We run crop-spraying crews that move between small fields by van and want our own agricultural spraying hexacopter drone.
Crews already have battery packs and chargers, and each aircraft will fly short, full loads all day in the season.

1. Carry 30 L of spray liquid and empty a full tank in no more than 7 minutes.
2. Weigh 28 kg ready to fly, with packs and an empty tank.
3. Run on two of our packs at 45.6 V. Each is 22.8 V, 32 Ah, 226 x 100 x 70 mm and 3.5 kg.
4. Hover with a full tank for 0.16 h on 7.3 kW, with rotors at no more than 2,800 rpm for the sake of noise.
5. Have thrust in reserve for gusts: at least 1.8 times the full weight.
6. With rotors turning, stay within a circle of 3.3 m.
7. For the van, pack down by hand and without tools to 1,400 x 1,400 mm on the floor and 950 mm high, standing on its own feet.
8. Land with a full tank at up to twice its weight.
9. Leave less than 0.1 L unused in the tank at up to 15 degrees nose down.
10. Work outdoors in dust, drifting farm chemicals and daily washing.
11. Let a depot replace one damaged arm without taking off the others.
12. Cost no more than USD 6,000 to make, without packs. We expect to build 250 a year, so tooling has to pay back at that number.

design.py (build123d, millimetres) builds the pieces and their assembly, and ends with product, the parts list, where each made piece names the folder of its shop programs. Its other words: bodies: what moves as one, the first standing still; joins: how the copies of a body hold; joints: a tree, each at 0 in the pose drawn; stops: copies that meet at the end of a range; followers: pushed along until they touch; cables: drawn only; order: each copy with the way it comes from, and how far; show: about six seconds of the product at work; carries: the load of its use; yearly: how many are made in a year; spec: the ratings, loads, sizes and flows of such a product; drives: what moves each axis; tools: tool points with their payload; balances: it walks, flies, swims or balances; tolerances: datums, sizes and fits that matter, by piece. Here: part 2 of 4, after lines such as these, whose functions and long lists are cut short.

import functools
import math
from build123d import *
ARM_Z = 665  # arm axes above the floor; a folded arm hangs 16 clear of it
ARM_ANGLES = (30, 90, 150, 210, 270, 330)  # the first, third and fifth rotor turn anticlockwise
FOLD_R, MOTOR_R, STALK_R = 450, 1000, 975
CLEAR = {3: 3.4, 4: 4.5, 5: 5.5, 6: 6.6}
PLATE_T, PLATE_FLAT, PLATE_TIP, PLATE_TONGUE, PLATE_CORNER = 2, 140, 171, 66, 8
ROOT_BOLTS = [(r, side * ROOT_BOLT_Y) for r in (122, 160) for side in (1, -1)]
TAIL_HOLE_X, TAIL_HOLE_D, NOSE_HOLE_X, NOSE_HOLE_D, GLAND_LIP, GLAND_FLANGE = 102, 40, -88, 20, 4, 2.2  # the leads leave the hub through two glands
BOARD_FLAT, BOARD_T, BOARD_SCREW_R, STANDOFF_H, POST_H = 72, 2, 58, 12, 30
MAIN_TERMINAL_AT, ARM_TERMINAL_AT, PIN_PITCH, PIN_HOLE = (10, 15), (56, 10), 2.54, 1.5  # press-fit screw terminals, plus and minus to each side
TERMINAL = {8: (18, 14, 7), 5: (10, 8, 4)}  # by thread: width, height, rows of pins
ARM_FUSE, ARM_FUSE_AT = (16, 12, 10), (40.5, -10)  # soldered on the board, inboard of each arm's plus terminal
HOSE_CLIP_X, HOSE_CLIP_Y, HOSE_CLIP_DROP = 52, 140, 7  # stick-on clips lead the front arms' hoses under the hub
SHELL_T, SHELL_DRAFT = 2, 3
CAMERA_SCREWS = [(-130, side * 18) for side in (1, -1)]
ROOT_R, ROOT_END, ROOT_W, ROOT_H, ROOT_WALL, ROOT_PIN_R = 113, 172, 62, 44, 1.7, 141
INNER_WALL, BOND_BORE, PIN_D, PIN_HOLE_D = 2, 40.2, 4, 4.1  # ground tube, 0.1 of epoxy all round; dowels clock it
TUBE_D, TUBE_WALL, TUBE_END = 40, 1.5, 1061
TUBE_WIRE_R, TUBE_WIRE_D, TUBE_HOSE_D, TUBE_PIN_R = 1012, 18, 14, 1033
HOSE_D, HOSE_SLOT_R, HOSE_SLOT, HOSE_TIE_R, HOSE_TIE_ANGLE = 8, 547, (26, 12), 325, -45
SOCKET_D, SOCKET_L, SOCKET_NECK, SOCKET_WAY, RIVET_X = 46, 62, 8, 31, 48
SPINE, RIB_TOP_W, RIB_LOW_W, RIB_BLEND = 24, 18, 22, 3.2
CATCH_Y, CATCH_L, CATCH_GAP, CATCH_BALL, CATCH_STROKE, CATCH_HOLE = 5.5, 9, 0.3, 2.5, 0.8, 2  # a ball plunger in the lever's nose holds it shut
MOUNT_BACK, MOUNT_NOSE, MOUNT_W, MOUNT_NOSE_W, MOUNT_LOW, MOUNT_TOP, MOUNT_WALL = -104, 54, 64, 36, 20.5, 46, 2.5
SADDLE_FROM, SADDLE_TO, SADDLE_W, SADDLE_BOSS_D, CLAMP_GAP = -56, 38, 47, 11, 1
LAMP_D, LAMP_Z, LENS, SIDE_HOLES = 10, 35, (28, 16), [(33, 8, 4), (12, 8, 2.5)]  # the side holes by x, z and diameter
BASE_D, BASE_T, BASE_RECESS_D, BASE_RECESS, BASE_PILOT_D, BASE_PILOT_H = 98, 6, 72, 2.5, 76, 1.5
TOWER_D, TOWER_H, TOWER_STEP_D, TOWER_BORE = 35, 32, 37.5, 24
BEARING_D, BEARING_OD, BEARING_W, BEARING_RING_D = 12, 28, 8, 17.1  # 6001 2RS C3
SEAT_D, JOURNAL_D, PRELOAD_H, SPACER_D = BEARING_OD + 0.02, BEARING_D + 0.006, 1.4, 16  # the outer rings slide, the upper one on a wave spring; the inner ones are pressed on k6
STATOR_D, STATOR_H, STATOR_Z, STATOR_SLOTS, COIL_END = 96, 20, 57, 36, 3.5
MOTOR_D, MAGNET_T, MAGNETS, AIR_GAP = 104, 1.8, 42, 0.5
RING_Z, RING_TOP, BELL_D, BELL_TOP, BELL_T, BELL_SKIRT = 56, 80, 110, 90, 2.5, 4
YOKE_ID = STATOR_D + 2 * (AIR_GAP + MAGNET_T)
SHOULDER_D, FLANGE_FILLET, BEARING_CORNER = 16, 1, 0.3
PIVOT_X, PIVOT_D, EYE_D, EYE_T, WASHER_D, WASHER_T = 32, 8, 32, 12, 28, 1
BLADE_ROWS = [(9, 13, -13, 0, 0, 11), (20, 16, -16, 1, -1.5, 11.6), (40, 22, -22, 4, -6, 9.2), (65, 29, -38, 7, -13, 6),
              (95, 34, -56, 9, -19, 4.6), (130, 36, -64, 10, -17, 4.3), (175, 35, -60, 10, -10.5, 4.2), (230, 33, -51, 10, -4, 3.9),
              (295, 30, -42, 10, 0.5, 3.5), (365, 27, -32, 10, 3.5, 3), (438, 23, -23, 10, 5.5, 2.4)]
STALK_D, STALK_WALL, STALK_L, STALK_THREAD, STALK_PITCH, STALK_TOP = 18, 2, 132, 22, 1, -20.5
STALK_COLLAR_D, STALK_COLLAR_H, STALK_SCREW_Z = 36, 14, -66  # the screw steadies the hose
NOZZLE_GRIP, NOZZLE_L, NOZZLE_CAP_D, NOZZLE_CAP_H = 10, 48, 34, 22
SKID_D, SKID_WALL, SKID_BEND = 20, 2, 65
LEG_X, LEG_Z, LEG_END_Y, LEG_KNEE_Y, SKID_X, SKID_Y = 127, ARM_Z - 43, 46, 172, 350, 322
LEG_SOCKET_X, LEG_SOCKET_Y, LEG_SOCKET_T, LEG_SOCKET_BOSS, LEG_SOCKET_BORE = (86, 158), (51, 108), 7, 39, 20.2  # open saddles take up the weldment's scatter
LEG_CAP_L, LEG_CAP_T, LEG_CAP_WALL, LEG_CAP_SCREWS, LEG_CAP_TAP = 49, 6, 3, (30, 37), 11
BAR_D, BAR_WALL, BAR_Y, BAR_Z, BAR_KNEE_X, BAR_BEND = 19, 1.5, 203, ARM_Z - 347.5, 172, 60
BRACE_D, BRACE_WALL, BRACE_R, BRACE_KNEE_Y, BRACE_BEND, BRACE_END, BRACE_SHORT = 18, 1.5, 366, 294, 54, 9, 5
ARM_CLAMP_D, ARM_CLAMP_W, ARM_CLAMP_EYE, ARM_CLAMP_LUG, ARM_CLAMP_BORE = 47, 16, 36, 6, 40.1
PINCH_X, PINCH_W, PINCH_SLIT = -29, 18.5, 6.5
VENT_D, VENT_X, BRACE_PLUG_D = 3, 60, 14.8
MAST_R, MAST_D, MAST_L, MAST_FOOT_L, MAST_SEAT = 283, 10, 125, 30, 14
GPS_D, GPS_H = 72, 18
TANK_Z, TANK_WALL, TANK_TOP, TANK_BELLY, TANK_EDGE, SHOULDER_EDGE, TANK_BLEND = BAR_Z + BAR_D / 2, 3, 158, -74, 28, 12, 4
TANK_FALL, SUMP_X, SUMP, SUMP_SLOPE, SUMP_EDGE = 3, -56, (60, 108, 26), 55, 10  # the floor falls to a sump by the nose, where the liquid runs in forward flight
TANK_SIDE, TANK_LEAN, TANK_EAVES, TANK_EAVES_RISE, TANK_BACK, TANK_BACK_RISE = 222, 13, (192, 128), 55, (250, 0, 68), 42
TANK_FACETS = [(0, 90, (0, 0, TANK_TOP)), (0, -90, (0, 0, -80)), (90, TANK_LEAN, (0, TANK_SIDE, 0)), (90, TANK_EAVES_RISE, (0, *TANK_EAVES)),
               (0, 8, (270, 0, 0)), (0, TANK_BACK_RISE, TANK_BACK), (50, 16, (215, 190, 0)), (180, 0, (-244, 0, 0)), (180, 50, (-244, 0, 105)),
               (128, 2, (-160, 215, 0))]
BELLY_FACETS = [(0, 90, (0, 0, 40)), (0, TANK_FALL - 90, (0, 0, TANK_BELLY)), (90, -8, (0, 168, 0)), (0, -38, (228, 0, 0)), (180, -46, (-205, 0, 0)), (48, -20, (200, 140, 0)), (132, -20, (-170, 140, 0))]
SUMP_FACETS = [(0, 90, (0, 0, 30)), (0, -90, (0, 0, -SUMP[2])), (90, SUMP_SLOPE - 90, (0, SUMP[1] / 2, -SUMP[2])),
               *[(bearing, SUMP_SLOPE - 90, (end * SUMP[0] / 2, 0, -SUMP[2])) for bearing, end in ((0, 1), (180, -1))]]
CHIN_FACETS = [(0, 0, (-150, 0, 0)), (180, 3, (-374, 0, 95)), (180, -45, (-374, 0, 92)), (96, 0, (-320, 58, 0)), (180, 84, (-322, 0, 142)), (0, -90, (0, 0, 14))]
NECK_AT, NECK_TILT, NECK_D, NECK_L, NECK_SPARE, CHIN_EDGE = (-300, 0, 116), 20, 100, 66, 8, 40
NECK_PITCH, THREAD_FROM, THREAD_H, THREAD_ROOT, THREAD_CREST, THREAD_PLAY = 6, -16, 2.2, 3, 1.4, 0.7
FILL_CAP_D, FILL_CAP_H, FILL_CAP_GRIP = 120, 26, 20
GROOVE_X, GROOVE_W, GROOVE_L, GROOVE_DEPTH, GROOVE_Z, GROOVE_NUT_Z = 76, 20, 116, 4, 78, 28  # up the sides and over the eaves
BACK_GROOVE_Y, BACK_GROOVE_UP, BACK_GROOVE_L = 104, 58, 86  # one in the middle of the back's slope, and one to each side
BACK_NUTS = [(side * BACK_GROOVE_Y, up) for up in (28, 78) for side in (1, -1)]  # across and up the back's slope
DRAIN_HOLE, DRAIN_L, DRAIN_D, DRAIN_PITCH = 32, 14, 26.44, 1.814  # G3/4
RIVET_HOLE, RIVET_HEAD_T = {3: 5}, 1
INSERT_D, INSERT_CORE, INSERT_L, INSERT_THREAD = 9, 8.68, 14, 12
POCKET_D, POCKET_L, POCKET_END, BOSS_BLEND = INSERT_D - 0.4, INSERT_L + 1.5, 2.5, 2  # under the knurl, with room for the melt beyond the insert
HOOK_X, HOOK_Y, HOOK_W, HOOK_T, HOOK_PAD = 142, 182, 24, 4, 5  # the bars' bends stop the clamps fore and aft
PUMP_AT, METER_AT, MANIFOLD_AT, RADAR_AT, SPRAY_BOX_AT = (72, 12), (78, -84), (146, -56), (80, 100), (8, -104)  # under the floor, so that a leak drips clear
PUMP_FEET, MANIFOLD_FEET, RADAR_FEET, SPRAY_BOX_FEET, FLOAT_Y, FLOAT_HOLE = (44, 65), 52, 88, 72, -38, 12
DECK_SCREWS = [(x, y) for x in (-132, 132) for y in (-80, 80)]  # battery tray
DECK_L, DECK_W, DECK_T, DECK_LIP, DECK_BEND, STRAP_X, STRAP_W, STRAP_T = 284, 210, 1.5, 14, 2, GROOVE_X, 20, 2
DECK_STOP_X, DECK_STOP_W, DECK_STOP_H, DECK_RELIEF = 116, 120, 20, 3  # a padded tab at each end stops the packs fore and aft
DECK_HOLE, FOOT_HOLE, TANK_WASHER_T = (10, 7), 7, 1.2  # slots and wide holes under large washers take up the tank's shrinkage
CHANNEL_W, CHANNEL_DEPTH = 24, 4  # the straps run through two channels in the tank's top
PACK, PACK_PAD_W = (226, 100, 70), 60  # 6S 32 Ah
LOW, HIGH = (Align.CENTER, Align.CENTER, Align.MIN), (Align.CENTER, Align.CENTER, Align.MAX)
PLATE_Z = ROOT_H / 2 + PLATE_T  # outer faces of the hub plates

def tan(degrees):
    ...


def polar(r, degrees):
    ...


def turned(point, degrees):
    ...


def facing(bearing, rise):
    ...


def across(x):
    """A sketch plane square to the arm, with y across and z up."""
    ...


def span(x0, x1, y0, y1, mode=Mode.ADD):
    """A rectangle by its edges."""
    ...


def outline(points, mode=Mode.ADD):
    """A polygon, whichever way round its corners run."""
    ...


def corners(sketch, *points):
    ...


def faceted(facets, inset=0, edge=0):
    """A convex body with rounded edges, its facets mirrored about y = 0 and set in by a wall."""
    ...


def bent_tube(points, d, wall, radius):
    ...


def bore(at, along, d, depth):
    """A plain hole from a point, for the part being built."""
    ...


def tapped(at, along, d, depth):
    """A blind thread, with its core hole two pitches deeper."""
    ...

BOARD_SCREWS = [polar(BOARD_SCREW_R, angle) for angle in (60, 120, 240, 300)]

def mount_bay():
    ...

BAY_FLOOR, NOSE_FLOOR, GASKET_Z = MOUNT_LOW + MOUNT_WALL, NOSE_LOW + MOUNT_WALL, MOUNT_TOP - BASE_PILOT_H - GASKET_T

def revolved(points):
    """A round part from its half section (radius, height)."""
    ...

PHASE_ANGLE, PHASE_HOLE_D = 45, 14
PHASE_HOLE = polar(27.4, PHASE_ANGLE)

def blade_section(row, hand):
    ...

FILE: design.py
def blade(hand):
    """At E 16 and G 4.5 GPa it is free of flutter to 4200 rpm. At 3750 it pulls 4.5 kN: 75 MPa beside its bush, half of what the wet nylon bears."""
    solid = Solid.make_loft([blade_section(row, hand) for row in BLADE_ROWS])
    with BuildPart(mode=Mode.PRIVATE) as part:
        add(solid)
        Cylinder(EYE_D / 2, EYE_T)
        Cylinder(PIVOT_D / 2, 2 * EYE_T, mode=Mode.SUBTRACT)  # the bore of its moulded-in bush
    return part.part


def make_blade_ccw():
    return blade(1)


def make_blade_cw():
    return blade(-1)


def make_nozzle_stalk():
    with BuildPart() as stalk:
        Cylinder(STALK_D / 2, STALK_L, align=HIGH)
        chamfer(stalk.edges().filter_by(GeomType.CIRCLE), 0.7)
        Cylinder(STALK_D / 2 - STALK_WALL, 3 * STALK_L, mode=Mode.SUBTRACT)
        bore((0, 0, STALK_SCREW_Z), (1, 0, 0), 3, STALK_D)
    return stalk.part


COLLAR_OUTSIDE = [(STALK_COLLAR_D / 2 - 1, 0), (STALK_COLLAR_D / 2, -1), (STALK_COLLAR_D / 2, -STALK_COLLAR_H + 5), (STALK_COLLAR_D / 2 - 5, -STALK_COLLAR_H)]


def make_stalk_collar():
    """A knurled nut that locks the stalk in the motor clamp."""
    return revolved([(STALK_D / 2, 0), *COLLAR_OUTSIDE, (STALK_D / 2, -STALK_COLLAR_H)])


# ---------------------------------------------------------------- landing gear, drawn for the -y side

def leg_point(z, end=1):
    knee, foot = Vector(end * LEG_X, -LEG_KNEE_Y, LEG_Z), Vector(end * SKID_X, -SKID_Y, SKID_D / 2)
    return knee + (foot - knee) * ((LEG_Z - z) / (LEG_Z - SKID_D / 2))


SKID_PATH = [(LEG_X, -LEG_END_Y, LEG_Z), tuple(leg_point(LEG_Z)), tuple(leg_point(SKID_D / 2)), tuple(leg_point(SKID_D / 2, -1)), tuple(leg_point(LEG_Z, -1)), (-LEG_X, -LEG_END_Y, LEG_Z)]
BAR_PATH = [tuple(leg_point(BAR_Z)), (BAR_KNEE_X, -BAR_Y, BAR_Z), (-BAR_KNEE_X, -BAR_Y, BAR_Z), tuple(leg_point(BAR_Z, -1))]
BRACE_EYE, BRACE_KNEE = Vector(0, -BRACE_R, ARM_Z - ARM_CLAMP_EYE), Vector(0, -BRACE_KNEE_Y, BAR_Z)
BRACE_PATH = [tuple(BRACE_EYE + (BRACE_EYE - BRACE_KNEE).normalized() * BRACE_END), tuple(BRACE_KNEE), (0, -BAR_Y - BRACE_SHORT, BAR_Z)]


def make_skid():
    tube = bent_tube(SKID_PATH, SKID_D, SKID_WALL, SKID_BEND)
    with BuildPart() as skid:
        add(tube)
        bore((0, -SKID_Y, SKID_D / 2), (0, 0, -1), VENT_D, SKID_D)  # drain
    return skid.part


def leg_axis(end):
    return (leg_point(0, end) - leg_point(LEG_Z, end)).normalized()


def make_cross_bar():
    tube = bent_tube(BAR_PATH, BAR_D, BAR_WALL, BAR_BEND)
    with BuildPart() as bar:
        add(tube)
        for end in (1, -1):
            bore(leg_point(BAR_Z + 40, end), leg_axis(end), SKID_D, 90)  # coped to the leg
        bore((VENT_X, -BAR_Y, BAR_Z), (0, 0, -1), VENT_D, BAR_D)  # vent for welding
    return bar.part


def make_brace():
    tube = bent_tube(BRACE_PATH, BRACE_D, BRACE_WALL, BRACE_BEND)
    with BuildPart() as brace:
        add(tube)
        bore((-BRACE_D, -BAR_Y, BAR_Z), (1, 0, 0), BAR_D, 2 * BRACE_D)  # coped to the cross bar
        bore(BRACE_EYE - Vector(BRACE_D, 0, 0), (1, 0, 0), CLEAR[5], 2 * BRACE_D)
    return brace.part


def make_brace_plug():
    """Fills the brace's end, and takes the thread of its bolt."""
    with BuildPart() as plug:
        Cylinder(BRACE_PLUG_D / 2, 2 * BRACE_END)
        chamfer(plug.edges().filter_by(GeomType.CIRCLE), 0.5)
        Cylinder(5 / 2, 2 * BRACE_D, rotation=(0, 90, 0), mode=Mode.SUBTRACT)
    return plug.part


LEG_AXIS = LEG_Z - ARM_Z
LEG_CAP_AT = (LEG_X, sum(LEG_SOCKET_Y) / 2)
LEG_CAP_HOLES = [(a * LEG_CAP_SCREWS[0] / 2, b * LEG_CAP_SCREWS[1] / 2) for a in (1, -1) for b in (1, -1)]


def leg_socket_section():
    """The extrusion of the leg sockets, as x and height from the arms' plane."""
    with BuildSketch(mode=Mode.PRIVATE) as section:
        span(*LEG_SOCKET_X, -PLATE_Z, -PLATE_Z - LEG_SOCKET_T)
        span(LEG_X - LEG_SOCKET_BOSS / 2, LEG_X + LEG_SOCKET_BOSS / 2, -PLATE_Z, LEG_AXIS + CLAMP_GAP / 2)
        fillet(section.vertices().filter_by(lambda v: abs(v.Y + PLATE_Z + LEG_SOCKET_T) < 0.01), 2)
        with Locations((LEG_X, LEG_AXIS)):
            Circle(LEG_SOCKET_BORE / 2, mode=Mode.SUBTRACT)
        chamfer(section.vertices().group_by(Axis.Y)[0].filter_by(lambda v: abs(v.X - LEG_X) < SKID_D * 0.6), 1)  # lead-in
    return section.sketch


def leg_socket_bolts(side):
    """Three of an arm's root bolts hold the socket; the fourth has a nut."""
    return [(x, y) for x, y in (turned(bolt, side * ARM_ANGLES[0]) for bolt in ROOT_BOLTS) if abs(y) > LEG_SOCKET_Y[0]]


def leg_cap_screws(side):
    return [(LEG_CAP_AT[0] + x, side * LEG_CAP_AT[1] + y) for x, y in LEG_CAP_HOLES]


def leg_socket(side):
    section = leg_socket_section()
    with BuildPart(mode=Mode.PRIVATE) as part:
        extrude(Plane.XZ.offset(-side * LEG_SOCKET_Y[0]) * section, LEG_SOCKET_Y[1] - LEG_SOCKET_Y[0], dir=(0, side, 0))
        for x, y in leg_socket_bolts(side):
            bore((x, y, -PLATE_Z), (0, 0, -1), 5, SKID_D)
        for x, y in leg_cap_screws(side):
            tapped((x, y, LEG_AXIS + CLAMP_GAP / 2), (0, 0, 1), 4, LEG_CAP_TAP)
    return part.part


def leg_cap_section():
    with BuildSketch(mode=Mode.PRIVATE) as section:
        Circle(LEG_SOCKET_BORE / 2 + LEG_CAP_WALL)
        span(-LEG_SOCKET_BOSS / 2, LEG_SOCKET_BOSS / 2, 0, -CLAMP_GAP / 2 - LEG_CAP_T)
        span(-LEG_SOCKET_BOSS, LEG_SOCKET_BOSS, -CLAMP_GAP / 2, SKID_D, Mode.SUBTRACT)
        Circle(LEG_SOCKET_BORE / 2, mode=Mode.SUBTRACT)
        fillet(section.vertices().filter_by(lambda v: v.Y < -1 and abs(v.X) > LEG_SOCKET_BOSS / 2 - 1), 0.6)
    return section.sketch


def make_leg_cap():
    section = leg_cap_section()
    with BuildPart() as cap:
        extrude(Plane.XZ * section, LEG_CAP_L / 2, both=True)
        with Locations(*LEG_CAP_HOLES):
            Cylinder(CLEAR[4] / 2, 2 * SKID_D, mode=Mode.SUBTRACT)
    return cap.part


def make_leg_socket_left():
    return leg_socket(1)


def make_leg_socket_right():
    return leg_socket(-1)


def arm_clamp_plan():
    with BuildSketch(mode=Mode.PRIVATE) as plan:
        Circle(ARM_CLAMP_D / 2)
        span(BRACE_D / 2, BRACE_D / 2 + ARM_CLAMP_LUG, 0, ARM_CLAMP_EYE + 8)
        span(PINCH_X - 5, 0, -PINCH_W / 2, PINCH_W / 2)
        fillet(plan.vertices().filter_by(lambda v: abs(math.hypot(v.X, v.Y) - ARM_CLAMP_D / 2) < 0.01 and abs(v.Y) > 1), 3.2)
        Circle(ARM_CLAMP_BORE / 2, mode=Mode.SUBTRACT)
        span(2 * PINCH_X, 0, -PINCH_SLIT / 2, PINCH_SLIT / 2, Mode.SUBTRACT)
        fillet(plan.vertices().group_by(Axis.Y)[-1] + plan.vertices().group_by(Axis.X)[0], 1)
    return plan.sketch


def make_arm_clamp():
    """A split ring with a pinch screw of its own, and one lug for a brace or a mast foot."""
    plan = arm_clamp_plan()
    with BuildPart() as clamp:
        extrude(plan, ARM_CLAMP_W / 2, both=True)
        bore((0, ARM_CLAMP_EYE, 0), (1, 0, 0), CLEAR[5], ARM_CLAMP_D)
        bore((PINCH_X, 0, 0), (0, 1, 0), CLEAR[4], PINCH_W)
        bore((PINCH_X, 0, 0), (0, -1, 0), 4, PINCH_W)
    return clamp.part


FOOT_OUTSIDE = [(BRACE_D / 2 - 1, -BRACE_END), (BRACE_D / 2, 1 - BRACE_END), (BRACE_D / 2, BRACE_END), (MAST_D / 2 + 1.5, MAST_FOOT_L - BRACE_END)]


def make_mast_foot():
    top = MAST_FOOT_L - BRACE_END
    blank = revolved([(0, -BRACE_END), *FOOT_OUTSIDE, (0, top)])
    with BuildPart() as foot:
        add(blank)
        bore((0, 0, top), (0, 0, -1), MAST_D + 0.1, MAST_SEAT)
        Cylinder(5 / 2, 2 * BRACE_D, rotation=(90, 0, 0), mode=Mode.SUBTRACT)
    return foot.part


# ---------------------------------------------------------------- tank

NECK_AXIS = facing(180, 90 - NECK_TILT)
NECK_END = Vector(NECK_AT) + NECK_AXIS * NECK_L
NECK = Location(Plane(NECK_END, x_dir=facing(180, -NECK_TILT), z_dir=NECK_AXIS))
SIDE_NORMAL, BACK_NORMAL, FLOOR_NORMAL = facing(90, TANK_LEAN), facing(0, TANK_BACK_RISE), facing(0, TANK_FALL - 90)
FLOOR = Pos(0, 0, TANK_BELLY) * Rot(0, -TANK_FALL, 0)


def on_floor(x, y, z=0):
    return (FLOOR * Pos(x, y, z)).position


DRAIN_AT, FLOAT_AT = on_floor(SUMP_X, 0, -SUMP[2]), on_floor(SUMP_X, FLOAT_Y, -SUMP[2])


def on_side(x, z, side=1, depth=0):
    point = Vector(x, TANK_SIDE - z * tan(TANK_LEAN), z) - SIDE_NORMAL * depth
    return Vector(point.X, side * point.Y, point.Z)


def on_back(y, up, depth=0):
    """A point on the tank's sloping back."""
    return Vector(TANK_BACK) + Vector(0, y, 0) + facing(180, 90 - TANK_BACK_RISE) * up - BACK_NORMAL * depth


def neck_thread(turns, play=0):
    """Turns of the filler neck's coarse thread, about the neck's end; with play, the cap's groove for it."""
    r, root, crest = NECK_D / 2, THREAD_ROOT / 2 + play, THREAD_CREST / 2 + play
    with BuildSketch(Plane.XZ, mode=Mode.PRIVATE) as section:
        outline([(r - 0.5, -root), (r + THREAD_H + play, -crest), (r + THREAD_H + play, crest), (r - 0.5, root)])
    one = Solid.sweep(section.sketch.faces()[0], Wire([Edge.make_helix(NECK_PITCH, NECK_PITCH, r)]), is_frenet=True)
    return [one.transformed(offset=(0, 0, THREAD_FROM + turn * NECK_PITCH)) for turn in turns]


def tank_groove(length, inset):
    """What a groove along y takes out of a wall at z = 0."""
    return faceted([(0, -90, (0, 0, -GROOVE_DEPTH)), (0, -62, (GROOVE_W / 2, 0, -GROOVE_DEPTH)), (180, -62, (-GROOVE_W / 2, 0, -GROOVE_DEPTH)),
                    (90, -62, (0, length / 2, -GROOVE_DEPTH)), (0, 90, (0, 0, 6))], -inset)


@functools.cache
def tank_body(inset):
    """The tank's outside as moulded, or with an inset the room in it; the neck's closed end is cut off afterwards."""
    upper, belly, chin = (faceted(facets, inset, edge) for facets, edge in ((TANK_FACETS, TANK_EDGE), (BELLY_FACETS, TANK_EDGE), (CHIN_FACETS, CHIN_EDGE)))
    sump = FLOOR * Pos(SUMP_X, 0, 0) * faceted(SUMP_FACETS, inset, SUMP_EDGE)
    groove, back_groove = tank_groove(GROOVE_L, inset), tank_groove(BACK_GROOVE_L, inset)
    grooves = [Plane(at, x_dir=(1, 0, 0), z_dir=facing(side * 90, rise)) for side in (1, -1) for x in (GROOVE_X, -GROOVE_X)
               for at, rise in ((on_side(x, GROOVE_Z, side), TANK_LEAN), ((x, side * TANK_EAVES[0], TANK_EAVES[1]), TANK_EAVES_RISE))]
    channel = faceted([(0, -90, (0, 0, -CHANNEL_DEPTH)), (0, -45, (CHANNEL_W / 2, 0, -CHANNEL_DEPTH)), (180, -45, (-CHANNEL_W / 2, 0, -CHANNEL_DEPTH)), (0, 90, (0, 0, 6))], -inset)
    neck = Solid.make_cylinder(NECK_D / 2 - inset, NECK_L + NECK_SPARE, Plane(Vector(NECK_AT) - NECK_AXIS * inset, z_dir=NECK_AXIS))
    neck = neck.fillet(NECK_SPARE - 1 - inset, neck.faces().sort_by(Axis.Z)[-1].edges())
    ridges = [] if inset else [NECK * turn for turn in neck_thread((0, 1))]
    with BuildPart(mode=Mode.PRIVATE) as tank:
        add(upper)
        split(bisect_by=Plane.XY.offset(inset))
        fillet(tank.faces().sort_by(Axis.Z)[0].edges(), SHOULDER_EDGE - inset)
        for lobe in (belly, sump, chin, neck):
            before = tank.part
            add(lobe)
            fillet(new_edges(before, lobe, combined=tank.part), TANK_BLEND + inset)
        for place in grooves:
            add(place * groove, mode=Mode.SUBTRACT)
        with Locations(*[Plane(on_back(side * BACK_GROOVE_Y, BACK_GROOVE_UP), x_dir=(0, 1, 0), z_dir=BACK_NORMAL) for side in (1, 0, -1)]):
            add(back_groove, mode=Mode.SUBTRACT)
        with Locations((STRAP_X, 0, TANK_TOP), (-STRAP_X, 0, TANK_TOP)):
            add(channel, mode=Mode.SUBTRACT)
        for turn in ridges:
            add(turn)
    return tank.part


DOWN, UP = Vector(0, 0, -1), Vector(0, 0, 1)
HOOK_NUTS = [(Vector(x, y, 0), DOWN) for x in (HOOK_X, -HOOK_X) for y in (HOOK_Y, -HOOK_Y)]
DECK_NUTS = [(Vector(x, y, TANK_TOP), UP) for x, y in DECK_SCREWS]
BELLY_NUTS = [(on_floor(x + dx, y + dy), FLOOR_NORMAL) for (x, y), feet in (
    (PUMP_AT, [(a * PUMP_FEET[0] / 2, b * PUMP_FEET[1] / 2) for a in (1, -1) for b in (1, -1)]), (METER_AT, [(0, 0)]), (MANIFOLD_AT, [(0, a * MANIFOLD_FEET / 2) for a in (1, -1)]),
    (RADAR_AT, [(a * RADAR_FEET / 2, 0) for a in (1, -1)]), (SPRAY_BOX_AT, [(a * SPRAY_BOX_FEET / 2, 0) for a in (1, -1)])) for dx, dy in feet]
SPARE_NUTS = [*[(on_side(x, GROOVE_NUT_Z, side, GROOVE_DEPTH), facing(side * 90, TANK_LEAN)) for side in (1, -1) for x in (GROOVE_X, -GROOVE_X)],
              *[(on_back(y, up, GROOVE_DEPTH), BACK_NORMAL) for y, up in BACK_NUTS]]
TANK_NUTS = HOOK_NUTS + DECK_NUTS + BELLY_NUTS + SPARE_NUTS  # place and outward normal of each insert
INSERTS = [Location(Plane(at, z_dir=normal)) for at, normal in TANK_NUTS]


def insert_pocket():
    """What a loose pin in the mould leaves for an insert."""
    with BuildPart(mode=Mode.PRIVATE) as pocket:
        Cylinder(POCKET_D / 2, POCKET_L, align=HIGH)
        fillet(pocket.faces().sort_by(Axis.Z)[0].edges(), POCKET_END)
    return pocket.part


def insert_boss():
    """What the powder lays over a pin."""
    r, end = POCKET_D / 2 + TANK_WALL - 0.1, -POCKET_L - TANK_WALL
    with BuildPart(mode=Mode.PRIVATE) as boss:
        with BuildSketch(Plane.XZ) as half:
            span(0, r, 0, end)
            span(0, r + BOSS_BLEND + 0.5, 0, 0.1 - TANK_WALL)
            fillet(corners(half, (r, -TANK_WALL)), BOSS_BLEND)
            fillet(corners(half, (r, end)), POCKET_END + TANK_WALL)
        revolve(axis=Axis.Z)
    return boss.part


def make_tank():
    outside, inside, pocket, boss = tank_body(0), tank_body(TANK_WALL), insert_pocket(), insert_boss()
    with BuildPart() as tank:
        add(outside)
        add(inside - [place * boss for place in INSERTS], mode=Mode.SUBTRACT)
        add([place * pocket for place in INSERTS], mode=Mode.SUBTRACT)
        bore(NECK_END, NECK_AXIS, NECK_D + 2, NECK_SPARE + 1)
        bore(DRAIN_AT, -FLOOR_NORMAL, DRAIN_HOLE, 5)
        bore(FLOAT_AT, -FLOOR_NORMAL, FLOAT_HOLE, 5)
    return tank.part


def hook_plan():
    """A tank clamp about its cross bar, with x toward the tank's middle."""
    r, reach = BAR_D / 2, BAR_Y - HOOK_Y
    with BuildSketch(mode=Mode.PRIVATE) as plan:
        Circle(r + HOOK_T)
        span(-2 * r, 0, -2, 2 * r, Mode.SUBTRACT)
        span(0, r, 0, 2 * r, Mode.SUBTRACT)
        span(r, reach + 8.5, r - HOOK_PAD, r)
        span(r, r + HOOK_T, 0, r)
        Circle(r, mode=Mode.SUBTRACT)
        fillet(corners(plan, (r + HOOK_T, r - HOOK_PAD)), 2.6)
    return plan.sketch

def make_tank_clamp():
    plan = hook_plan()
    with BuildPart() as clamp:
        extrude(plan, HOOK_W / 2, both=True)
        bore((BAR_Y - HOOK_Y, BAR_D, 0), (0, -1, 0), CLEAR[6], 2 * BAR_D)  # wide, for the scatter of tank and weldment
    return clamp.part


DECK_SLOT, DECK_SLOT_PITCH, DECK_SLOTS = (24, 70), 36, (6, 2)


def upturned(width, lip):
    """The section of a sheet with both edges bent up."""
    with BuildSketch(mode=Mode.PRIVATE) as section:
        span(-width / 2, width / 2, 0, lip)
        fillet(section.vertices().group_by(Axis.Y)[0], DECK_BEND + DECK_T)
        with Locations((0, DECK_T + lip)):
            RectangleRounded(width - 2 * DECK_T, 2 * lip, DECK_BEND, mode=Mode.SUBTRACT)
    return section.sketch


def make_battery_tray():
    lips, stops = upturned(DECK_W, DECK_LIP), upturned(2 * (DECK_STOP_X + DECK_T), DECK_STOP_H)
    with BuildPart() as tray:
        extrude(across(0) * lips, DECK_L / 2, both=True)
        for end in (1, -1):
            with BuildSketch():
                span(end * (DECK_STOP_X - DECK_BEND - DECK_RELIEF), end * DECK_L, -DECK_STOP_W / 2 - DECK_RELIEF, DECK_STOP_W / 2 + DECK_RELIEF)
            extrude(amount=DECK_T, mode=Mode.SUBTRACT)
        extrude(Plane.XZ * stops, DECK_STOP_W / 2, both=True)
        with BuildSketch():
            with GridLocations(DECK_SLOT_PITCH, PACK[1], *DECK_SLOTS):
                RectangleRounded(*DECK_SLOT, 6)
            with Locations(*[Location((x, y), math.degrees(math.atan2(y, x))) for x, y in DECK_SCREWS]):
                SlotOverall(*DECK_HOLE)
        extrude(amount=DECK_T, mode=Mode.SUBTRACT)
    return tray.part


def board_outline():
    with BuildSketch(mode=Mode.PRIVATE) as board:
        RegularPolygon(BOARD_FLAT, 6, major_radius=False)
        fillet(board.vertices(), 4)
    return board.sketch


# thread, place and bearing of the lug of each terminal, plus before minus: the battery's, then each arm's
TERMINALS = [*[(8, (MAIN_TERMINAL_AT[0], side * MAIN_TERMINAL_AT[1]), 0) for side in (1, -1)],
             *[(5, turned((ARM_TERMINAL_AT[0], side * ARM_TERMINAL_AT[1]), angle), angle) for angle in ARM_ANGLES for side in (-1, 1)]]


def terminal_pins(d):
    rows = TERMINAL[d][2]
    return GridLocations(PIN_PITCH, PIN_PITCH, rows, rows)


def make_distribution_board():
    plan = board_outline()
    with BuildPart() as board:
        extrude(plan, BOARD_T)
        with Locations(*BOARD_SCREWS):
            Cylinder(1.6, 4 * BOARD_T, mode=Mode.SUBTRACT)
        with BuildSketch():
            for d, at, angle in TERMINALS:
                with Locations(Location(at, angle)), terminal_pins(d):
                    Circle(PIN_HOLE / 2)
        extrude(amount=BOARD_T, mode=Mode.SUBTRACT)
    return board.part


def make_controller_pad():
    with BuildPart() as pad:
        with BuildSketch():
            RectangleRounded(CONTROLLER[0] - 4, CONTROLLER[1] - 4, 4)
        extrude(amount=PAD_T)
    return pad.part


def make_battery_pad():
    with BuildPart() as pad:
        with BuildSketch():
            RectangleRounded(PACK_PAD_W, 2 * PACK[1], 4)
        extrude(amount=PAD_T)
    return pad.part


def make_stop_pad():
    with BuildPart() as pad:
        with BuildSketch():
            RectangleRounded(DECK_STOP_W, DECK_STOP_H - DECK_T - PAD_T, 4)
        extrude(amount=PAD_T)
    return pad.part


# ---------------------------------------------------------------- bought parts

CAP_HEAD, LOCK_NUT = {3: (5.5, 2.5), 4: (7, 3), 5: (8.5, 4)}, {3: (5.5, 2.4, 4), 5: (8, 4.7, 6.2), 6: (10, 5.2, 7)}
BUTTON_HEAD = {3: (5.7, 1.65, 2), 5: (9.5, 2.75, 3), 8: (14, 4.4, 5)}
CONTROLLER, POWER_MODULE, BUS_HUB, REGULATOR, RADIO, PAD_T = (72, 52, 17), (34, 52, 15), (48, 64, 16), (30, 48, 13), (54, 66, 20), 3
MODULE_R, PORTS = 108, (-18, -9, 0, 9, 18)
ESC_END, ESC_SOCKET_L, POTTING = -20, 6, 0.2
ESC_POWER, ESC_SIGNAL = [(-3.2, 38), (3.2, 38)], (0, 33)  # where its potted-in leads leave, as y and z
ESC_PHASES, ESC_LAMP = [(12, 29), (18.5, 29), (25, 29)], (-21, LAMP_Z)  # its sockets
WIRE_SIGNAL_X, PHASE_WAYS = -5, [polar(3, angle) for angle in (300, 180, 60)]  # holes in the two glands of the bay
BOOT_WALL, BOOT_GRIP = 1.1, 0.45
LUG = {8: (16, 2.4, 31, 10.6, 15), 5: (9.5, 1.7, 18, 5.5, 8)}  # by stud: palm's width and thickness, reach, tube and its length
MAIN_LEAD_D, ARM_LEAD_D, PHASE_D, SIGNAL_D, COAX_D = 11, 5, 4.2, 3, 2.5  # 35, 6 and 4 mm2 in silicone
GLAND_MAINS, GLAND_PUMP, GLAND_BUS, NOSE_LEAD_Y = [(-4, 9), (-4, -9)], (5, 0), (13, 0), 4.5
BUNG_L, BUNG_POWER, BUNG_SIGNAL = 14, [(-4, 3), (4, 3)], (0, 10)
PLUG, BAYONET_Z, OUTLET_GRIP = (38, 40, 16), 7 - NOZZLE_L, 12
FOOT_T, PUMP_AXIS, PORT_DROP, PUMP_PORT, METER_PORT, METER_Y, ELBOW_Z = 3, -29, -14, (52, 40), 32, -28, -16  # under the tank
MANIFOLD, MANIFOLD_PITCH, PUSH_IN, SPRAY_BOX = (40, 30, 22), 13, 10, (56, 34, 14)
HINGE_SHOULDER, BLADE_THREAD, PLAIN_WASHER_T = RIB_LOW_W, 11, 1.6
SHELL_WASHER_T, STUD_L, BUSH_FROM = 0.8, 6, 17


def hex_socket(top, key, depth):
    with BuildSketch(Plane.XY.offset(top)) as socket:
        RegularPolygon(key / 2, 6, major_radius=False)
    extrude(socket.sketch, -depth, mode=Mode.SUBTRACT)


def cap_screw(d, length):
    with BuildPart() as screw:
        Cylinder(CAP_HEAD[d][0] / 2, d, align=LOW)
        Cylinder(d / 2, length, align=HIGH)
        hex_socket(d, CAP_HEAD[d][1], d / 2)
    return screw.part


def button_screw(d, length):
    head, high, key = BUTTON_HEAD[d]
    blank = revolved([(0, -length), (d / 2, -length), (d / 2, 0), (head / 2, 0), (head / 2, 0.15 * high), (0.4 * head, 0.65 * high), (0.62 * key, high), (0, high)])
    with BuildPart() as screw:
        add(blank)
        hex_socket(high, key, high / 2)
    return screw.part


def shoulder_screw(d, shoulder, thread_d, thread_l, head, high):
    blank = revolved([(0, high), (head / 2 - 0.5, high), (head / 2, high - 0.5), (head / 2, 0), (d / 2 - 0.02, 0), (d / 2 - 0.02, -shoulder),
                      (thread_d / 2, -shoulder), (thread_d / 2, -shoulder - thread_l), (0, -shoulder - thread_l)])
    with BuildPart() as screw:
        add(blank)
        hex_socket(high, d / 2, high - 1)
    return screw.part


def hex_nut(d, flats, high, collar=0):
    with BuildPart() as nut:
        with BuildSketch():
            RegularPolygon(flats / 2, 6, major_radius=False)
        extrude(amount=high)
        if collar:
            Cylinder(0.46 * flats, collar, align=LOW)
        Cylinder(d / 2, 3 * high + collar, mode=Mode.SUBTRACT)
    return nut.part


def lock_nut(d):
    return hex_nut(d, *LOCK_NUT[d])


def ring(outside, inside, high):
    with BuildPart() as part:
        Cylinder(outside / 2, high, align=LOW)
        if inside:
            Cylinder(inside / 2, high, align=LOW, mode=Mode.SUBTRACT)
    return part.part


def rivet_nut(d, length):
    """Closed at its far end; drawn before it is set."""
    body = RIVET_HOLE[d] / 2 - 0.02
    return revolved([(d / 2, RIVET_HEAD_T), (body + 1.2, RIVET_HEAD_T), (body + 1.2, 0), (body, 0), (body, -length), (0, -length), (0, 1.5 - length), (d / 2, 1.5 - length)])


def gland(hole, panel, flange_d, flange_t, leads):
    """A split grommet that grips each lead, given by diameter and place, in a hole of its own. Its panel reaches down from z = 0."""
    with BuildPart(mode=Mode.PRIVATE) as part:
        with Locations((0, 0, flange_t / 2), (0, 0, -panel - flange_t / 2)):
            Cylinder(flange_d / 2, flange_t)
        fillet(part.edges().filter_by(GeomType.CIRCLE), 0.4 * flange_t)
        Cylinder(hole / 2, panel, align=HIGH)
        for d, at in leads:
            with Locations(at):
                Cylinder(d / 2, 4 * (panel + flange_t), mode=Mode.SUBTRACT)
    return part.part


def make_tail_gland():
    return gland(TAIL_HOLE_D, PLATE_T, TAIL_HOLE_D + 2 * GLAND_LIP, GLAND_FLANGE, [*[(MAIN_LEAD_D, at) for at in GLAND_MAINS], (ARM_LEAD_D, GLAND_PUMP), (SIGNAL_D, GLAND_BUS)])


def make_nose_gland():
    return gland(NOSE_HOLE_D, PLATE_T, NOSE_HOLE_D + 2 * GLAND_LIP, GLAND_FLANGE, [(SIGNAL_D, (0, NOSE_LEAD_Y)), (COAX_D, (0, -NOSE_LEAD_Y))])


def make_phase_gland():
    return gland(PHASE_HOLE_D, BASE_T - BASE_RECESS, 16.6, 1, [(PHASE_D, at) for at in PHASE_WAYS])


def make_harness_bung():
    """Split, and pressed into the inner tube: it takes the fold's pull off the terminals and shuts the hub against spray."""
    r = TUBE_D / 2 - INNER_WALL
    with BuildPart() as bung:
        add(Solid.make_cone(r + 1.6, r - 0.2, BUNG_L, across(ROOT_R)))
        for d, hole in (*[(ARM_LEAD_D, hole) for hole in BUNG_POWER], (SIGNAL_D, BUNG_SIGNAL)):
            bore((ROOT_R, *hole), (1, 0, 0), d, BUNG_L)
    return bung.part


def make_hose_grommet():
    """An oval grommet, bent to the outer tube's wall."""
    with BuildPart() as part:
        for grown, outside, inside in ((0, 0, TUBE_WALL), (1.5, -1.2, 0), (1, TUBE_WALL, TUBE_WALL + 1)):
            with BuildSketch(across(-HOSE_SLOT[0])) as band:
                Circle(TUBE_D / 2 - outside)
                Circle(TUBE_D / 2 - inside, mode=Mode.SUBTRACT)
            with BuildSketch() as oval:
                SlotOverall(HOSE_SLOT[0] + 2 * grown, HOSE_SLOT[1] + 2 * grown)
                SlotOverall(HOSE_SLOT[0] - 3, HOSE_SLOT[1] - 3, mode=Mode.SUBTRACT)
            add(extrude(band.sketch, 2 * HOSE_SLOT[0], mode=Mode.PRIVATE) & extrude(oval.sketch, -TUBE_D, mode=Mode.PRIVATE))
    return part.part


HOSE_TIE_AT = polar((TUBE_D + HOSE_D) / 2, HOSE_TIE_ANGLE)


def make_hose_tie():
    lean = math.degrees(math.acos((TUBE_D - HOSE_D) / (TUBE_D + HOSE_D)))
    with BuildPart() as tie:
        for grown, mode in ((1.3, Mode.ADD), (0, Mode.SUBTRACT)):
            with BuildSketch(across(0)):
                Circle(TUBE_D / 2 + grown)
                with Locations(HOSE_TIE_AT):
                    Circle(HOSE_D / 2 + grown)
                on_tube, on_hose = [[Vector(at) + Vector(polar(d / 2 + grown, HOSE_TIE_ANGLE + side * lean)) for side in (1, -1)] for at, d in (((0, 0), TUBE_D), (HOSE_TIE_AT, HOSE_D))]
                outline([(p.X, p.Y) for p in (*on_tube, *on_hose[::-1])])
            extrude(amount=2.4, both=True, mode=mode)
        with Locations((0, -TUBE_D / 2 - 2.8, 0)):
            Box(7.9, 5.2, 8)  # ratchet head
    return tie.part


# Three hoses lie along each rear leg, and on the right one the pump's lead and the bus lead beside them: diameter, and bearing about the leg.
LANES = [(d, polar((SKID_D + d) / 2, bearing)) for d, bearing in ((HOSE_D, 60), (HOSE_D, 95), (HOSE_D, 130), (ARM_LEAD_D, 29), (SIGNAL_D, 8))]


def make_leg_tie():
    with BuildPart() as tie:
        for grown, mode in ((1.3, Mode.ADD), (0, Mode.SUBTRACT)):
            with BuildSketch():
                for d, at in ((SKID_D, (0, 0)), *LANES):
                    with Locations(at):
                        Circle(d / 2 + grown)
                make_hull()
            extrude(amount=2.4, both=True, mode=mode)
        with Locations((0, -SKID_D / 2 - 2.8, 0)):
            Box(7.9, 5.2, 8)  # ratchet head
    return tie.part


def make_hose_clip():
    """Stuck on under z = 0; the hose runs through along x."""
    with BuildPart() as clip:
        Box(18, 18, 2, align=HIGH)
        with BuildSketch(across(0)):
            span(-3, 3, -2, -HOSE_CLIP_DROP)
            with Locations((0, -HOSE_CLIP_DROP)):
                Circle(HOSE_D / 2 + 1.3)
                Circle(HOSE_D / 2, mode=Mode.SUBTRACT)
            span(-2.5, 2.5, -HOSE_CLIP_DROP, -2 * HOSE_CLIP_DROP, Mode.SUBTRACT)
        extrude(amount=4, both=True)
    return clip.part


def make_deck_post():
    with BuildPart() as post:
        with BuildSketch():
            RegularPolygon(5.5 / 2, 6, major_radius=False)
        extrude(amount=POST_H)
        Cylinder(1.5, STUD_L, align=HIGH)
        bore((0, 0, POST_H), DOWN, 3, STUD_L)
    return post.part


def terminal(d):
    """A brass block with a thread for a cable lug, pressed into the board by its pins."""
    width, high, _ = TERMINAL[d]
    with BuildPart() as block:
        Box(width, width, high, align=LOW)
        with terminal_pins(d):
            Cylinder(PIN_HOLE / 2 + 0.01, BOARD_T + 1.5, align=HIGH)  # square pins, whose corners bite into the plating, drawn round
        bore((0, 0, high), DOWN, d, high - 1)
    return block.part


def make_arm_fuse():
    with BuildPart() as fuse:
        Box(*ARM_FUSE, align=LOW)
        chamfer(fuse.edges().filter_by(Axis.Z), 0.8)
    return fuse.part


def cable_lug(d):
    width, thick, reach, tube, barrel = LUG[d]
    with BuildPart() as lug:
        with BuildSketch():
            Circle(width / 2)
            span(0, width / 2, -width / 2, width / 2)
            outline([(width / 2, -width / 2), (reach - barrel + 1, -tube / 4), (reach - barrel + 1, tube / 4), (width / 2, width / 2)])
            Circle(d / 2 + 0.2, mode=Mode.SUBTRACT)
        extrude(amount=thick)
        add(Solid.make_cylinder(tube / 2, barrel, Plane((reach - barrel, 0, tube / 2 + 0.1), z_dir=(1, 0, 0))))
    return lug.part


def make_terminal_boot():
    width, high, _ = TERMINAL[8]
    with BuildPart() as boot:
        with Locations((0, 0, 2)):
            Box(width + 2.6, width + 2.6, high + 8.5, align=LOW)
            fillet(boot.edges().filter_by(Axis.Z), 1.5)
            Box(width - 0.4, width - 0.4, high + 7, align=LOW, mode=Mode.SUBTRACT)
            Box(width, LUG[8][0] + 0.4, high + 2, align=(Align.MIN, Align.CENTER, Align.MIN), mode=Mode.SUBTRACT)  # for the lug
    return boot.part


def make_arm_boot():
    """Stretched over terminal and screw, with a hood that grips the lug."""
    (width, high, _), (_, _, reach, tube, _) = TERMINAL[5], LUG[5]
    with BuildPart() as boot:
        for wall, mode in ((BOOT_WALL, Mode.ADD), (0, Mode.SUBTRACT)):
            half, r = (size / 2 - BOOT_GRIP + wall for size in (width, tube))
            with BuildSketch(Plane.XY.offset(0.5)):
                RectangleRounded(2 * half, 2 * half, wall + 0.1)
            extrude(amount=high + 4.1 + wall, mode=mode)
            with BuildSketch(Plane.XY.offset(high - 1)):
                outline([(0, -half), (width / 2, -half), (width / 2 + 5, -r), (reach + 2, -r), (reach + 2, r), (width / 2 + 5, r), (width / 2, half), (0, half)])
            extrude(amount=5.6 + wall, mode=mode)
            add(Solid.make_cylinder(r, reach - width / 2 - 1, Plane((width / 2 + 3, 0, high + tube / 2 + 0.1), z_dir=(1, 0, 0))), mode=mode)
    return boot.part


def blind_rivet(grip):
    """As set."""
    return revolved([(0, 1.3), (2.7, 1.3), (4.2, 0.5), (4.2, 0), (2, 0), (2, -grip), (2.9, -grip - 0.6), (2.9, -grip - 1.8), (2.2, -grip - 4), (0, -grip - 4)])


def make_blade_spring():
    """A disc spring, drawn free: it reaches into the plate that presses it."""
    return revolved([(8, 0), (8, 0.4), (4.1, 0.9), (4.1, 0.5)])


def bearing_ring(face, back):
    with BuildPart() as part:
        with BuildSketch(Plane.XZ) as section:
            span(back / 2, face / 2, 0, BEARING_W)
            if face > back:
                fillet(corners(section, (back / 2, 0), (back / 2, BEARING_W)), BEARING_CORNER)
            with Locations((BEARING_RING_D / 2 - 2, BEARING_W / 2)):
                if face > back:
                    Circle(2.7)
                else:
                    Circle(2.75, mode=Mode.SUBTRACT)
            span(0, BEARING_D / 2, 0, BEARING_W, Mode.SUBTRACT)
        revolve(axis=Axis.Z)
    return part.part


def make_bearing_spring():
    """Three waves, drawn at the working height."""
    wave = (PRELOAD_H - 0.3) / 2
    rims = [Edge.make_spline([(*polar(d / 2, a), wave + wave * math.cos(math.radians(3 * a))) for a in range(0, 360, 10)], periodic=True) for d in (23, 27.6)]
    with BuildPart() as spring:
        extrude(Face.make_surface_from_curves(*rims), amount=0.3, dir=(0, 0, 1))
    return spring.part


def make_catch_body():
    """Its ball stands out toward +z."""
    r = CATCH_BALL / 2 + 0.05
    blank = revolved([(r, 0), (2, 0), (2, -CATCH_L), (0, -CATCH_L), (0, -5.5), (r, -5.5)])
    with BuildPart() as body:
        add(blank)
        with Locations((0, 0, -CATCH_L)):
            Box(8, 0.6, 1.4, mode=Mode.SUBTRACT)
    return body.part


def make_catch_ball():
    with BuildPart() as ball:
        with Locations((0, 0, CATCH_STROKE - CATCH_BALL / 2)):
            Sphere(CATCH_BALL / 2)
    return ball.part


def make_tank_insert():
    """Pressed in hot. Its knurl melts 0.2 deep into the pocket's wall; it is drawn to the knurl's roots"""
    with BuildPart() as insert:
        Cylinder(INSERT_CORE / 2, INSERT_L, align=HIGH)
        chamfer(insert.faces().sort_by(Axis.Z)[0].edges(), 1)
        bore((0, 0, 0), DOWN, 5, INSERT_THREAD)
    return insert.part


def make_wire_gland():
    """Split, laid round the controller's leads, and pushed down through the motor mount's floor and the arm tube's wall."""
    r = TUBE_WIRE_D / 2
    blank = revolved([(0, BUSH_FROM), (r - 0.5, BUSH_FROM), (r + 0.3, BUSH_FROM + 1), (r + 0.3, BAY_FLOOR), (r + 2, BAY_FLOOR), (r + 2, BAY_FLOOR + 1.5), (0, BAY_FLOOR + 1.5)])
    with BuildPart() as gland:
        add(blank)
        for d, x, y in (*[(ARM_LEAD_D, 0, y) for y, _ in ESC_POWER], (SIGNAL_D, WIRE_SIGNAL_X, 0)):
            bore((x, y, BUSH_FROM), UP, d, MOUNT_TOP)
    return gland.part


def make_inner_tube():
    """Carbon tube, bought cut to length and drilled."""
    with BuildPart() as tube:
        with BuildSketch(across(ROOT_R)):
            Circle(TUBE_D / 2)
            Circle(TUBE_D / 2 - INNER_WALL, mode=Mode.SUBTRACT)
        extrude(amount=FOLD_R - SOCKET_NECK - ROOT_R)
        bore((ROOT_PIN_R, 0, 0), (0, 1, 0), PIN_HOLE_D, TUBE_D)
        bore((FOLD_R - RIVET_X, -TUBE_D, 0), (0, 1, 0), PIN_HOLE_D, 2 * TUBE_D)
    return tube.part


def make_arm_tube():
    """Carbon tube, bought cut to length and drilled."""
    start = FOLD_R + SOCKET_NECK
    with BuildPart() as tube:
        with BuildSketch(across(start)):
            Circle(TUBE_D / 2)
            Circle(TUBE_D / 2 - TUBE_WALL, mode=Mode.SUBTRACT)
        extrude(amount=TUBE_END - start)
        bore((FOLD_R + RIVET_X, -TUBE_D, 0), (0, 1, 0), PIN_HOLE_D, 2 * TUBE_D)
        with BuildSketch(), Locations((HOSE_SLOT_R, 0)):
            SlotOverall(*HOSE_SLOT)
        extrude(amount=-TUBE_D, mode=Mode.SUBTRACT)
        bore((TUBE_PIN_R, 0, 0), UP, PIN_HOLE_D, TUBE_D)
        bore((TUBE_WIRE_R, 0, 0), UP, TUBE_WIRE_D, TUBE_D)
        bore((STALK_R, 0, 0), DOWN, TUBE_HOSE_D, TUBE_D)
    return tube.part


def make_stator():
    with BuildPart() as stator:
        with BuildSketch(Plane.XY.offset(STATOR_Z)):
            Circle(STATOR_D / 2)
            Circle(TOWER_D / 2 + 0.02, mode=Mode.SUBTRACT)
            with PolarLocations(STATOR_D / 2, STATOR_SLOTS):
                Rectangle(4, 2, mode=Mode.SUBTRACT)  # slot mouths
        extrude(amount=STATOR_H)
        with BuildSketch(Plane.XY.offset(STATOR_Z - COIL_END)):
            with PolarLocations(STATOR_D / 2 - 9, STATOR_SLOTS, 180 / STATOR_SLOTS):
                Rectangle(12, 4.8)  # a coil on each tooth
        extrude(amount=STATOR_H + 2 * COIL_END)
        with BuildSketch(Plane.XY.offset(STATOR_Z)):
            Circle(STATOR_D / 2 - 15.5)
            Circle(TOWER_D / 2 + 3, mode=Mode.SUBTRACT)
            with PolarLocations(STATOR_D / 4, 6, PHASE_ANGLE + 30):
                Rectangle(STATOR_D / 2, 5, mode=Mode.SUBTRACT)  # spokes, with windows for the air between them
        extrude(amount=STATOR_H, mode=Mode.SUBTRACT)
        with Locations(Location((*PHASE_HOLE, STATOR_Z + STATOR_H), PHASE_ANGLE)):
            Box(16, 12, 3, align=HIGH)  # the windings end on this bridge
    return stator.part


def make_magnet_ring():
    with BuildPart() as yoke:
        with BuildSketch(Plane.XY.offset(RING_Z)):
            Circle(MOTOR_D / 2)
            Circle(YOKE_ID / 2, mode=Mode.SUBTRACT)
        extrude(amount=RING_TOP - RING_Z)
        with BuildSketch(Plane.XY.offset(STATOR_Z)):
            with PolarLocations(YOKE_ID / 2 - MAGNET_T, MAGNETS):
                Rectangle(MAGNET_T + 0.5, 6, align=(Align.MIN, Align.CENTER))
        extrude(amount=STATOR_H)
    return yoke.part


EXTERNAL_CIRCLIP_T = 1  # ring thickness
EXTERNAL_CIRCLIP_LUG = 3.3  # height of the lugs, across the ring
EXTERNAL_CIRCLIP_B = 1.8  # ring's width opposite the gap
EXTERNAL_CIRCLIP_HOLE = 1.7  # plier holes
EXTERNAL_CIRCLIP_WIDE = 3.4  # width of a lug, along the ring
EXTERNAL_CIRCLIP_GROOVE = 11.5  # groove diameter
EXTERNAL_CIRCLIP_GAP = 3.3  # gap between the lugs, fitted


def make_external_circlip_ring():
    inner = EXTERNAL_CIRCLIP_GROOVE / 2  # it sits on the groove's floor
    across = EXTERNAL_CIRCLIP_GAP / 2 + EXTERNAL_CIRCLIP_WIDE / 2  # from the middle to a plier hole
    with BuildPart() as ring:
        with BuildSketch() as flat:
            with Locations((0, 0.2 * EXTERNAL_CIRCLIP_B)):
                Circle(inner + 0.8 * EXTERNAL_CIRCLIP_B)  # off centre: the ring thins towards its lugs
            with Locations((-across, -0.6 * inner), (across, -0.6 * inner)):
                Rectangle(EXTERNAL_CIRCLIP_WIDE, inner + EXTERNAL_CIRCLIP_LUG, align=(Align.CENTER, Align.MAX))
            Circle(inner + EXTERNAL_CIRCLIP_LUG, mode=Mode.INTERSECT)
            Circle(inner, mode=Mode.SUBTRACT)
            Rectangle(EXTERNAL_CIRCLIP_GAP, inner + 2 * EXTERNAL_CIRCLIP_LUG, align=(Align.CENTER, Align.MAX), mode=Mode.SUBTRACT)
            fillet(flat.vertices(), 0.15 * EXTERNAL_CIRCLIP_B)
            down = math.sqrt((inner + EXTERNAL_CIRCLIP_LUG - EXTERNAL_CIRCLIP_HOLE) ** 2 - across**2)
            with Locations((-across, -down), (across, -down)):
                Circle(EXTERNAL_CIRCLIP_HOLE / 2, mode=Mode.SUBTRACT)  # for the pliers
        extrude(amount=EXTERNAL_CIRCLIP_T)
    return ring.part


def make_speed_controller():
    """Potted in its bay, flush with the gasket's seat; the finned lid over its capacitors shows behind the motor."""
    bay = mount_bay()
    with BuildPart() as controller:
        with BuildSketch(Plane.XY.offset(BAY_FLOOR)):
            add(bay)
            offset(amount=-POTTING)
        extrude(amount=MOUNT_TOP + 2 - BAY_FLOOR)
        split(bisect_by=across(ESC_END), keep=Keep.BOTTOM)
        bore((0, 0, MOUNT_TOP - 0.5), UP, BASE_D + 0.6, 10)
        bore((0, 0, GASKET_Z), UP, BASE_PILOT_D + 0.4, 10)
        for d, sockets in ((5.5, ESC_PHASES), (5, [ESC_LAMP])):
            for y, z in sockets:
                bore((ESC_END, y, z), (-1, 0, 0), d, ESC_SOCKET_L)
        with Locations((-78, 0, MOUNT_TOP)), GridLocations(1, 8, 1, 6):
            Box(36, 4, 4, align=LOW, mode=Mode.SUBTRACT)
    return controller.part


def make_position_lamp():
    with BuildPart() as lamp:
        with BuildSketch():
            RectangleRounded(*LENS[::-1], 4)
        extrude(amount=3)
        fillet(lamp.faces().sort_by(Axis.Z)[-1].edges(), 2)
        Cylinder(LAMP_D / 2 - 0.05, 6, align=HIGH)
    return lamp.part


def make_nozzle_body():
    """Screws on the stalk, whose end is at z = 0; the diaphragm drip valve points to -x."""
    blank = revolved([(STALK_D / 2, NOZZLE_GRIP), (13, NOZZLE_GRIP), (13, -3), (9, -6), (9, -28), (11, -30), (11, -NOZZLE_L), (3, -NOZZLE_L), (3, -8), (4.1, -8), (4.1, 0), (STALK_D / 2, 0)])
    with BuildPart() as body:
        add(blank)
        with Locations((0, 0, BAYONET_Z)):
            Box(3, 25, 3)  # bayonet lugs
        with Locations((15, 0, NOZZLE_GRIP / 2)):
            Box(9, 8, NOZZLE_GRIP)  # the ear that pinches it on the stalk, and its screw
            Cylinder(2.8, 12, rotation=(90, 0, 0))
        with Locations(Plane((-6, 0, -14), z_dir=(-1, 0, 0))):
            Cylinder(8, 14, align=LOW)
            with Locations((0, 0, 12)):
                Cylinder(15, 16, align=LOW)
                Cylinder(7, 26, align=LOW)
    return body.part


def make_nozzle_cap():
    top = NOZZLE_CAP_H - 8 - NOZZLE_L
    blank = revolved([(11.05, top), (NOZZLE_CAP_D / 2 - 1, top), (NOZZLE_CAP_D / 2, top - 1), (NOZZLE_CAP_D / 2, top - 13), (12, top - NOZZLE_CAP_H + 3), (6, top - NOZZLE_CAP_H + 3),
                      (5, top - NOZZLE_CAP_H), (0.6, top - NOZZLE_CAP_H), (3, -NOZZLE_L), (11.05, -NOZZLE_L)])
    with BuildPart() as cap:
        add(blank)
        with Locations((0, 0, top - 10)), PolarLocations(NOZZLE_CAP_D / 2 - 1, 2, 90):
            Box(9, 4, 14)  # wings for the quarter turn
        with Locations((0, 0, BAYONET_Z)):
            Box(3.1, 25.2, 3.1, mode=Mode.SUBTRACT)  # where the lugs seat
        with Locations((0, 0, top - NOZZLE_CAP_H)):
            Box(1.2, 12, 3, mode=Mode.SUBTRACT)  # the fan's slit
    return cap.part


def make_satellite_antenna():
    r = GPS_D / 2
    with BuildPart() as puck:
        with BuildSketch(Plane.XZ) as half:
            outline([(0, 6), (MAST_D / 2 + 0.05, 6), (MAST_D / 2 + 0.05, -4), (8, -4), (10, 0), (r - 7, 0), (r, 6), (r, 11), (r - 7, GPS_H - 3), (r - 15, GPS_H - 2), (r - 16, GPS_H - 0.5), (0, GPS_H)])
            fillet(corners(half, (r - 7, 0), (r, 6), (r, 11), (r - 7, GPS_H - 3)), 3)
        revolve(axis=Axis.Z)
    return puck.part


def make_whip_antenna():
    """Its bulkhead thread points to -x."""
    with BuildPart() as whip:
        with Locations(across(0)):
            Cylinder(3, 8, align=HIGH)
            Cylinder(5, 32, align=LOW)
        with Locations((32, 0, -6)), Locations(Rot(0, 2 * SHELL_DRAFT, 0)):
            Cylinder(4.5, 26, align=LOW)
            Cone(3.6, 2.4, 98, align=LOW)
    return whip.part


def make_t_antenna():
    with BuildPart() as antenna:
        Cylinder(3.5, 84, rotation=(0, 90, 0))
        Box(22, 10, 12)
        with Locations(Rot(0, T_LEAN, 0)):
            Cone(4.8, 3.5, T_STEM, align=LOW)
            with Locations((0, 0, T_STEM)):
                Cylinder(1.3, 2 * T_GRIP, mode=Mode.SUBTRACT)  # its lead is moulded in
    return antenna.part


def module(size, sockets):
    """A cased board, with its sockets let into its walls."""
    with BuildPart() as case:
        Box(*size, align=LOW)
        fillet(case.edges().filter_by(Axis.Z), 3)
        chamfer(case.faces().sort_by(Axis.Z)[-1].edges(), 0.8)
        with Locations(*[(x, y, size[2] / 2) for x, y in sockets]):
            Box(6, 6, 6, mode=Mode.SUBTRACT)
    return case.part


def make_flight_controller():
    return module(CONTROLLER, [*[(side * CONTROLLER[0] / 2, y) for side in (1, -1) for y in PORTS], *[(x, side * CONTROLLER[1] / 2) for side in (1, -1) for x in (0, 18)]])


def make_radio():
    case = module(RADIO, [*[(-RADIO[0] / 2, y) for y in (-8, 0, 8)], *[(x, side * RADIO[1] / 2) for x, side in ((0, 1), (0, -1), (-15, 1))]])
    with BuildPart() as radio:
        add(case)
        with Locations((0, 0, RADIO[2])):
            Box(30, 30, 7, align=LOW)  # its own cooling fan
            Cylinder(13.5, 7, align=LOW, mode=Mode.SUBTRACT)
            Cylinder(6, 6, align=LOW)
            with PolarLocations(9, 7):
                Box(8, 1, 5, align=LOW)
    return radio.part


def make_camera():
    with BuildPart() as camera:
        Box(26, 64, 24, align=HIGH)
        fillet(camera.edges().filter_by(Axis.X), 5)
        with Locations(*[Plane((-13, y, -12), z_dir=(-1, 0, 0)) for y in (-21, 0, 21)]):
            Cylinder(7, 3, align=LOW)  # lens between two lamps
        for _, y in CAMERA_SCREWS:
            bore((0, y, 0), DOWN, 3, 8)
    return camera.part


def feet(pitch, angle=0):
    """Two ears under z = 0, for the part being built."""
    with BuildSketch() as ears:
        SlotCenterToCenter(pitch, 16, rotation=angle)
        with PolarLocations(pitch / 2, 2, angle):
            Circle(FOOT_HOLE / 2, mode=Mode.SUBTRACT)
    extrude(ears.sketch, -FOOT_T)


def make_manifold():
    """The inlet faces -x, and three outlets each side."""
    length, width, _ = MANIFOLD
    with BuildPart() as manifold:
        Box(*MANIFOLD, align=HIGH)
        chamfer(manifold.faces().sort_by(Axis.Z)[0].edges(), 2)
        feet(MANIFOLD_FEET, 90)
        bore((-length / 2, 0, PORT_DROP), (1, 0, 0), HOSE_D + 0.2, length - 3)
        for k in (-1, 0, 1):
            bore((k * MANIFOLD_PITCH, -width / 2, PORT_DROP), (0, 1, 0), HOSE_D + 0.2, width)
    return manifold.part


def make_spray_controller():
    """Potted; its leads end in sealed plugs."""
    with BuildPart() as controller:
        Box(*SPRAY_BOX, align=HIGH)
        fillet(controller.edges().filter_by(Axis.Z), 3)
        feet(SPRAY_BOX_FEET)
    return controller.part


def make_pack():
    with BuildPart() as pack:
        Box(*PACK, align=LOW)
        fillet(pack.edges().filter_by(Axis.X), 5)
    return pack.part


def make_strap():
    top = DECK_T + PAD_T + PACK[2]
    with BuildPart() as strap:
        for grown, mode in ((STRAP_T, Mode.ADD), (0, Mode.SUBTRACT)):
            with BuildSketch(across(0)) as loop:
                y, shoulder = DECK_W / 2 + grown, PACK[1] + 0.5 + grown
                outline([(y, -grown), (y, DECK_LIP), (shoulder, top + grown), (-shoulder, top + grown), (-y, DECK_LIP), (-y, -grown)])
                fillet(corners(loop, (y, 0), (-y, 0), (shoulder, top), (-shoulder, top)), DECK_BEND + DECK_T + grown)
            extrude(amount=STRAP_W / 2, both=True, mode=mode)
    return strap.part


def make_battery_plug():
    with BuildPart() as plug:
        Box(*PLUG, align=LOW)
        fillet(plug.edges().filter_by(Axis.X), 5)
        with Locations((0, 0, PLUG[2])), GridLocations(6, 1, 4, 1):
            Box(2, PLUG[1] - 14, 2, mode=Mode.SUBTRACT)  # grip
    return plug.part


def make_fill_cap():
    r, grooves = FILL_CAP_D / 2, neck_thread((-2, -1, 0, 1), THREAD_PLAY)
    with BuildPart() as cap:
        with BuildSketch(Plane.XZ) as half:
            top = FILL_CAP_H - FILL_CAP_GRIP
            outline([(0.75, 0), (NECK_D / 2 + THREAD_PLAY, 0), (NECK_D / 2 + THREAD_PLAY, -FILL_CAP_GRIP), (r, -FILL_CAP_GRIP), (r - 1.5, top), (0.75, top)])  # vented at its middle
            fillet(corners(half, (r, top)), 5)
        revolve(axis=Axis.Z)
        with Locations((0, 0, -FILL_CAP_GRIP)), PolarLocations(r + 2, 24):
            Cylinder(3.5, FILL_CAP_GRIP, align=LOW, mode=Mode.SUBTRACT)  # finger grip
        for turn in grooves:
            add(turn, mode=Mode.SUBTRACT)
    return cap.part


def make_drain_boss():
    """Spun into its hole in the tank's floor, which is at z = 0."""
    return revolved([(DRAIN_D / 2, -DRAIN_L), (17, -DRAIN_L), (17, -4), (24, -4), (24, 0), (DRAIN_HOLE / 2, 0), (DRAIN_HOLE / 2, TANK_WALL), (DRAIN_D / 2, TANK_WALL)])
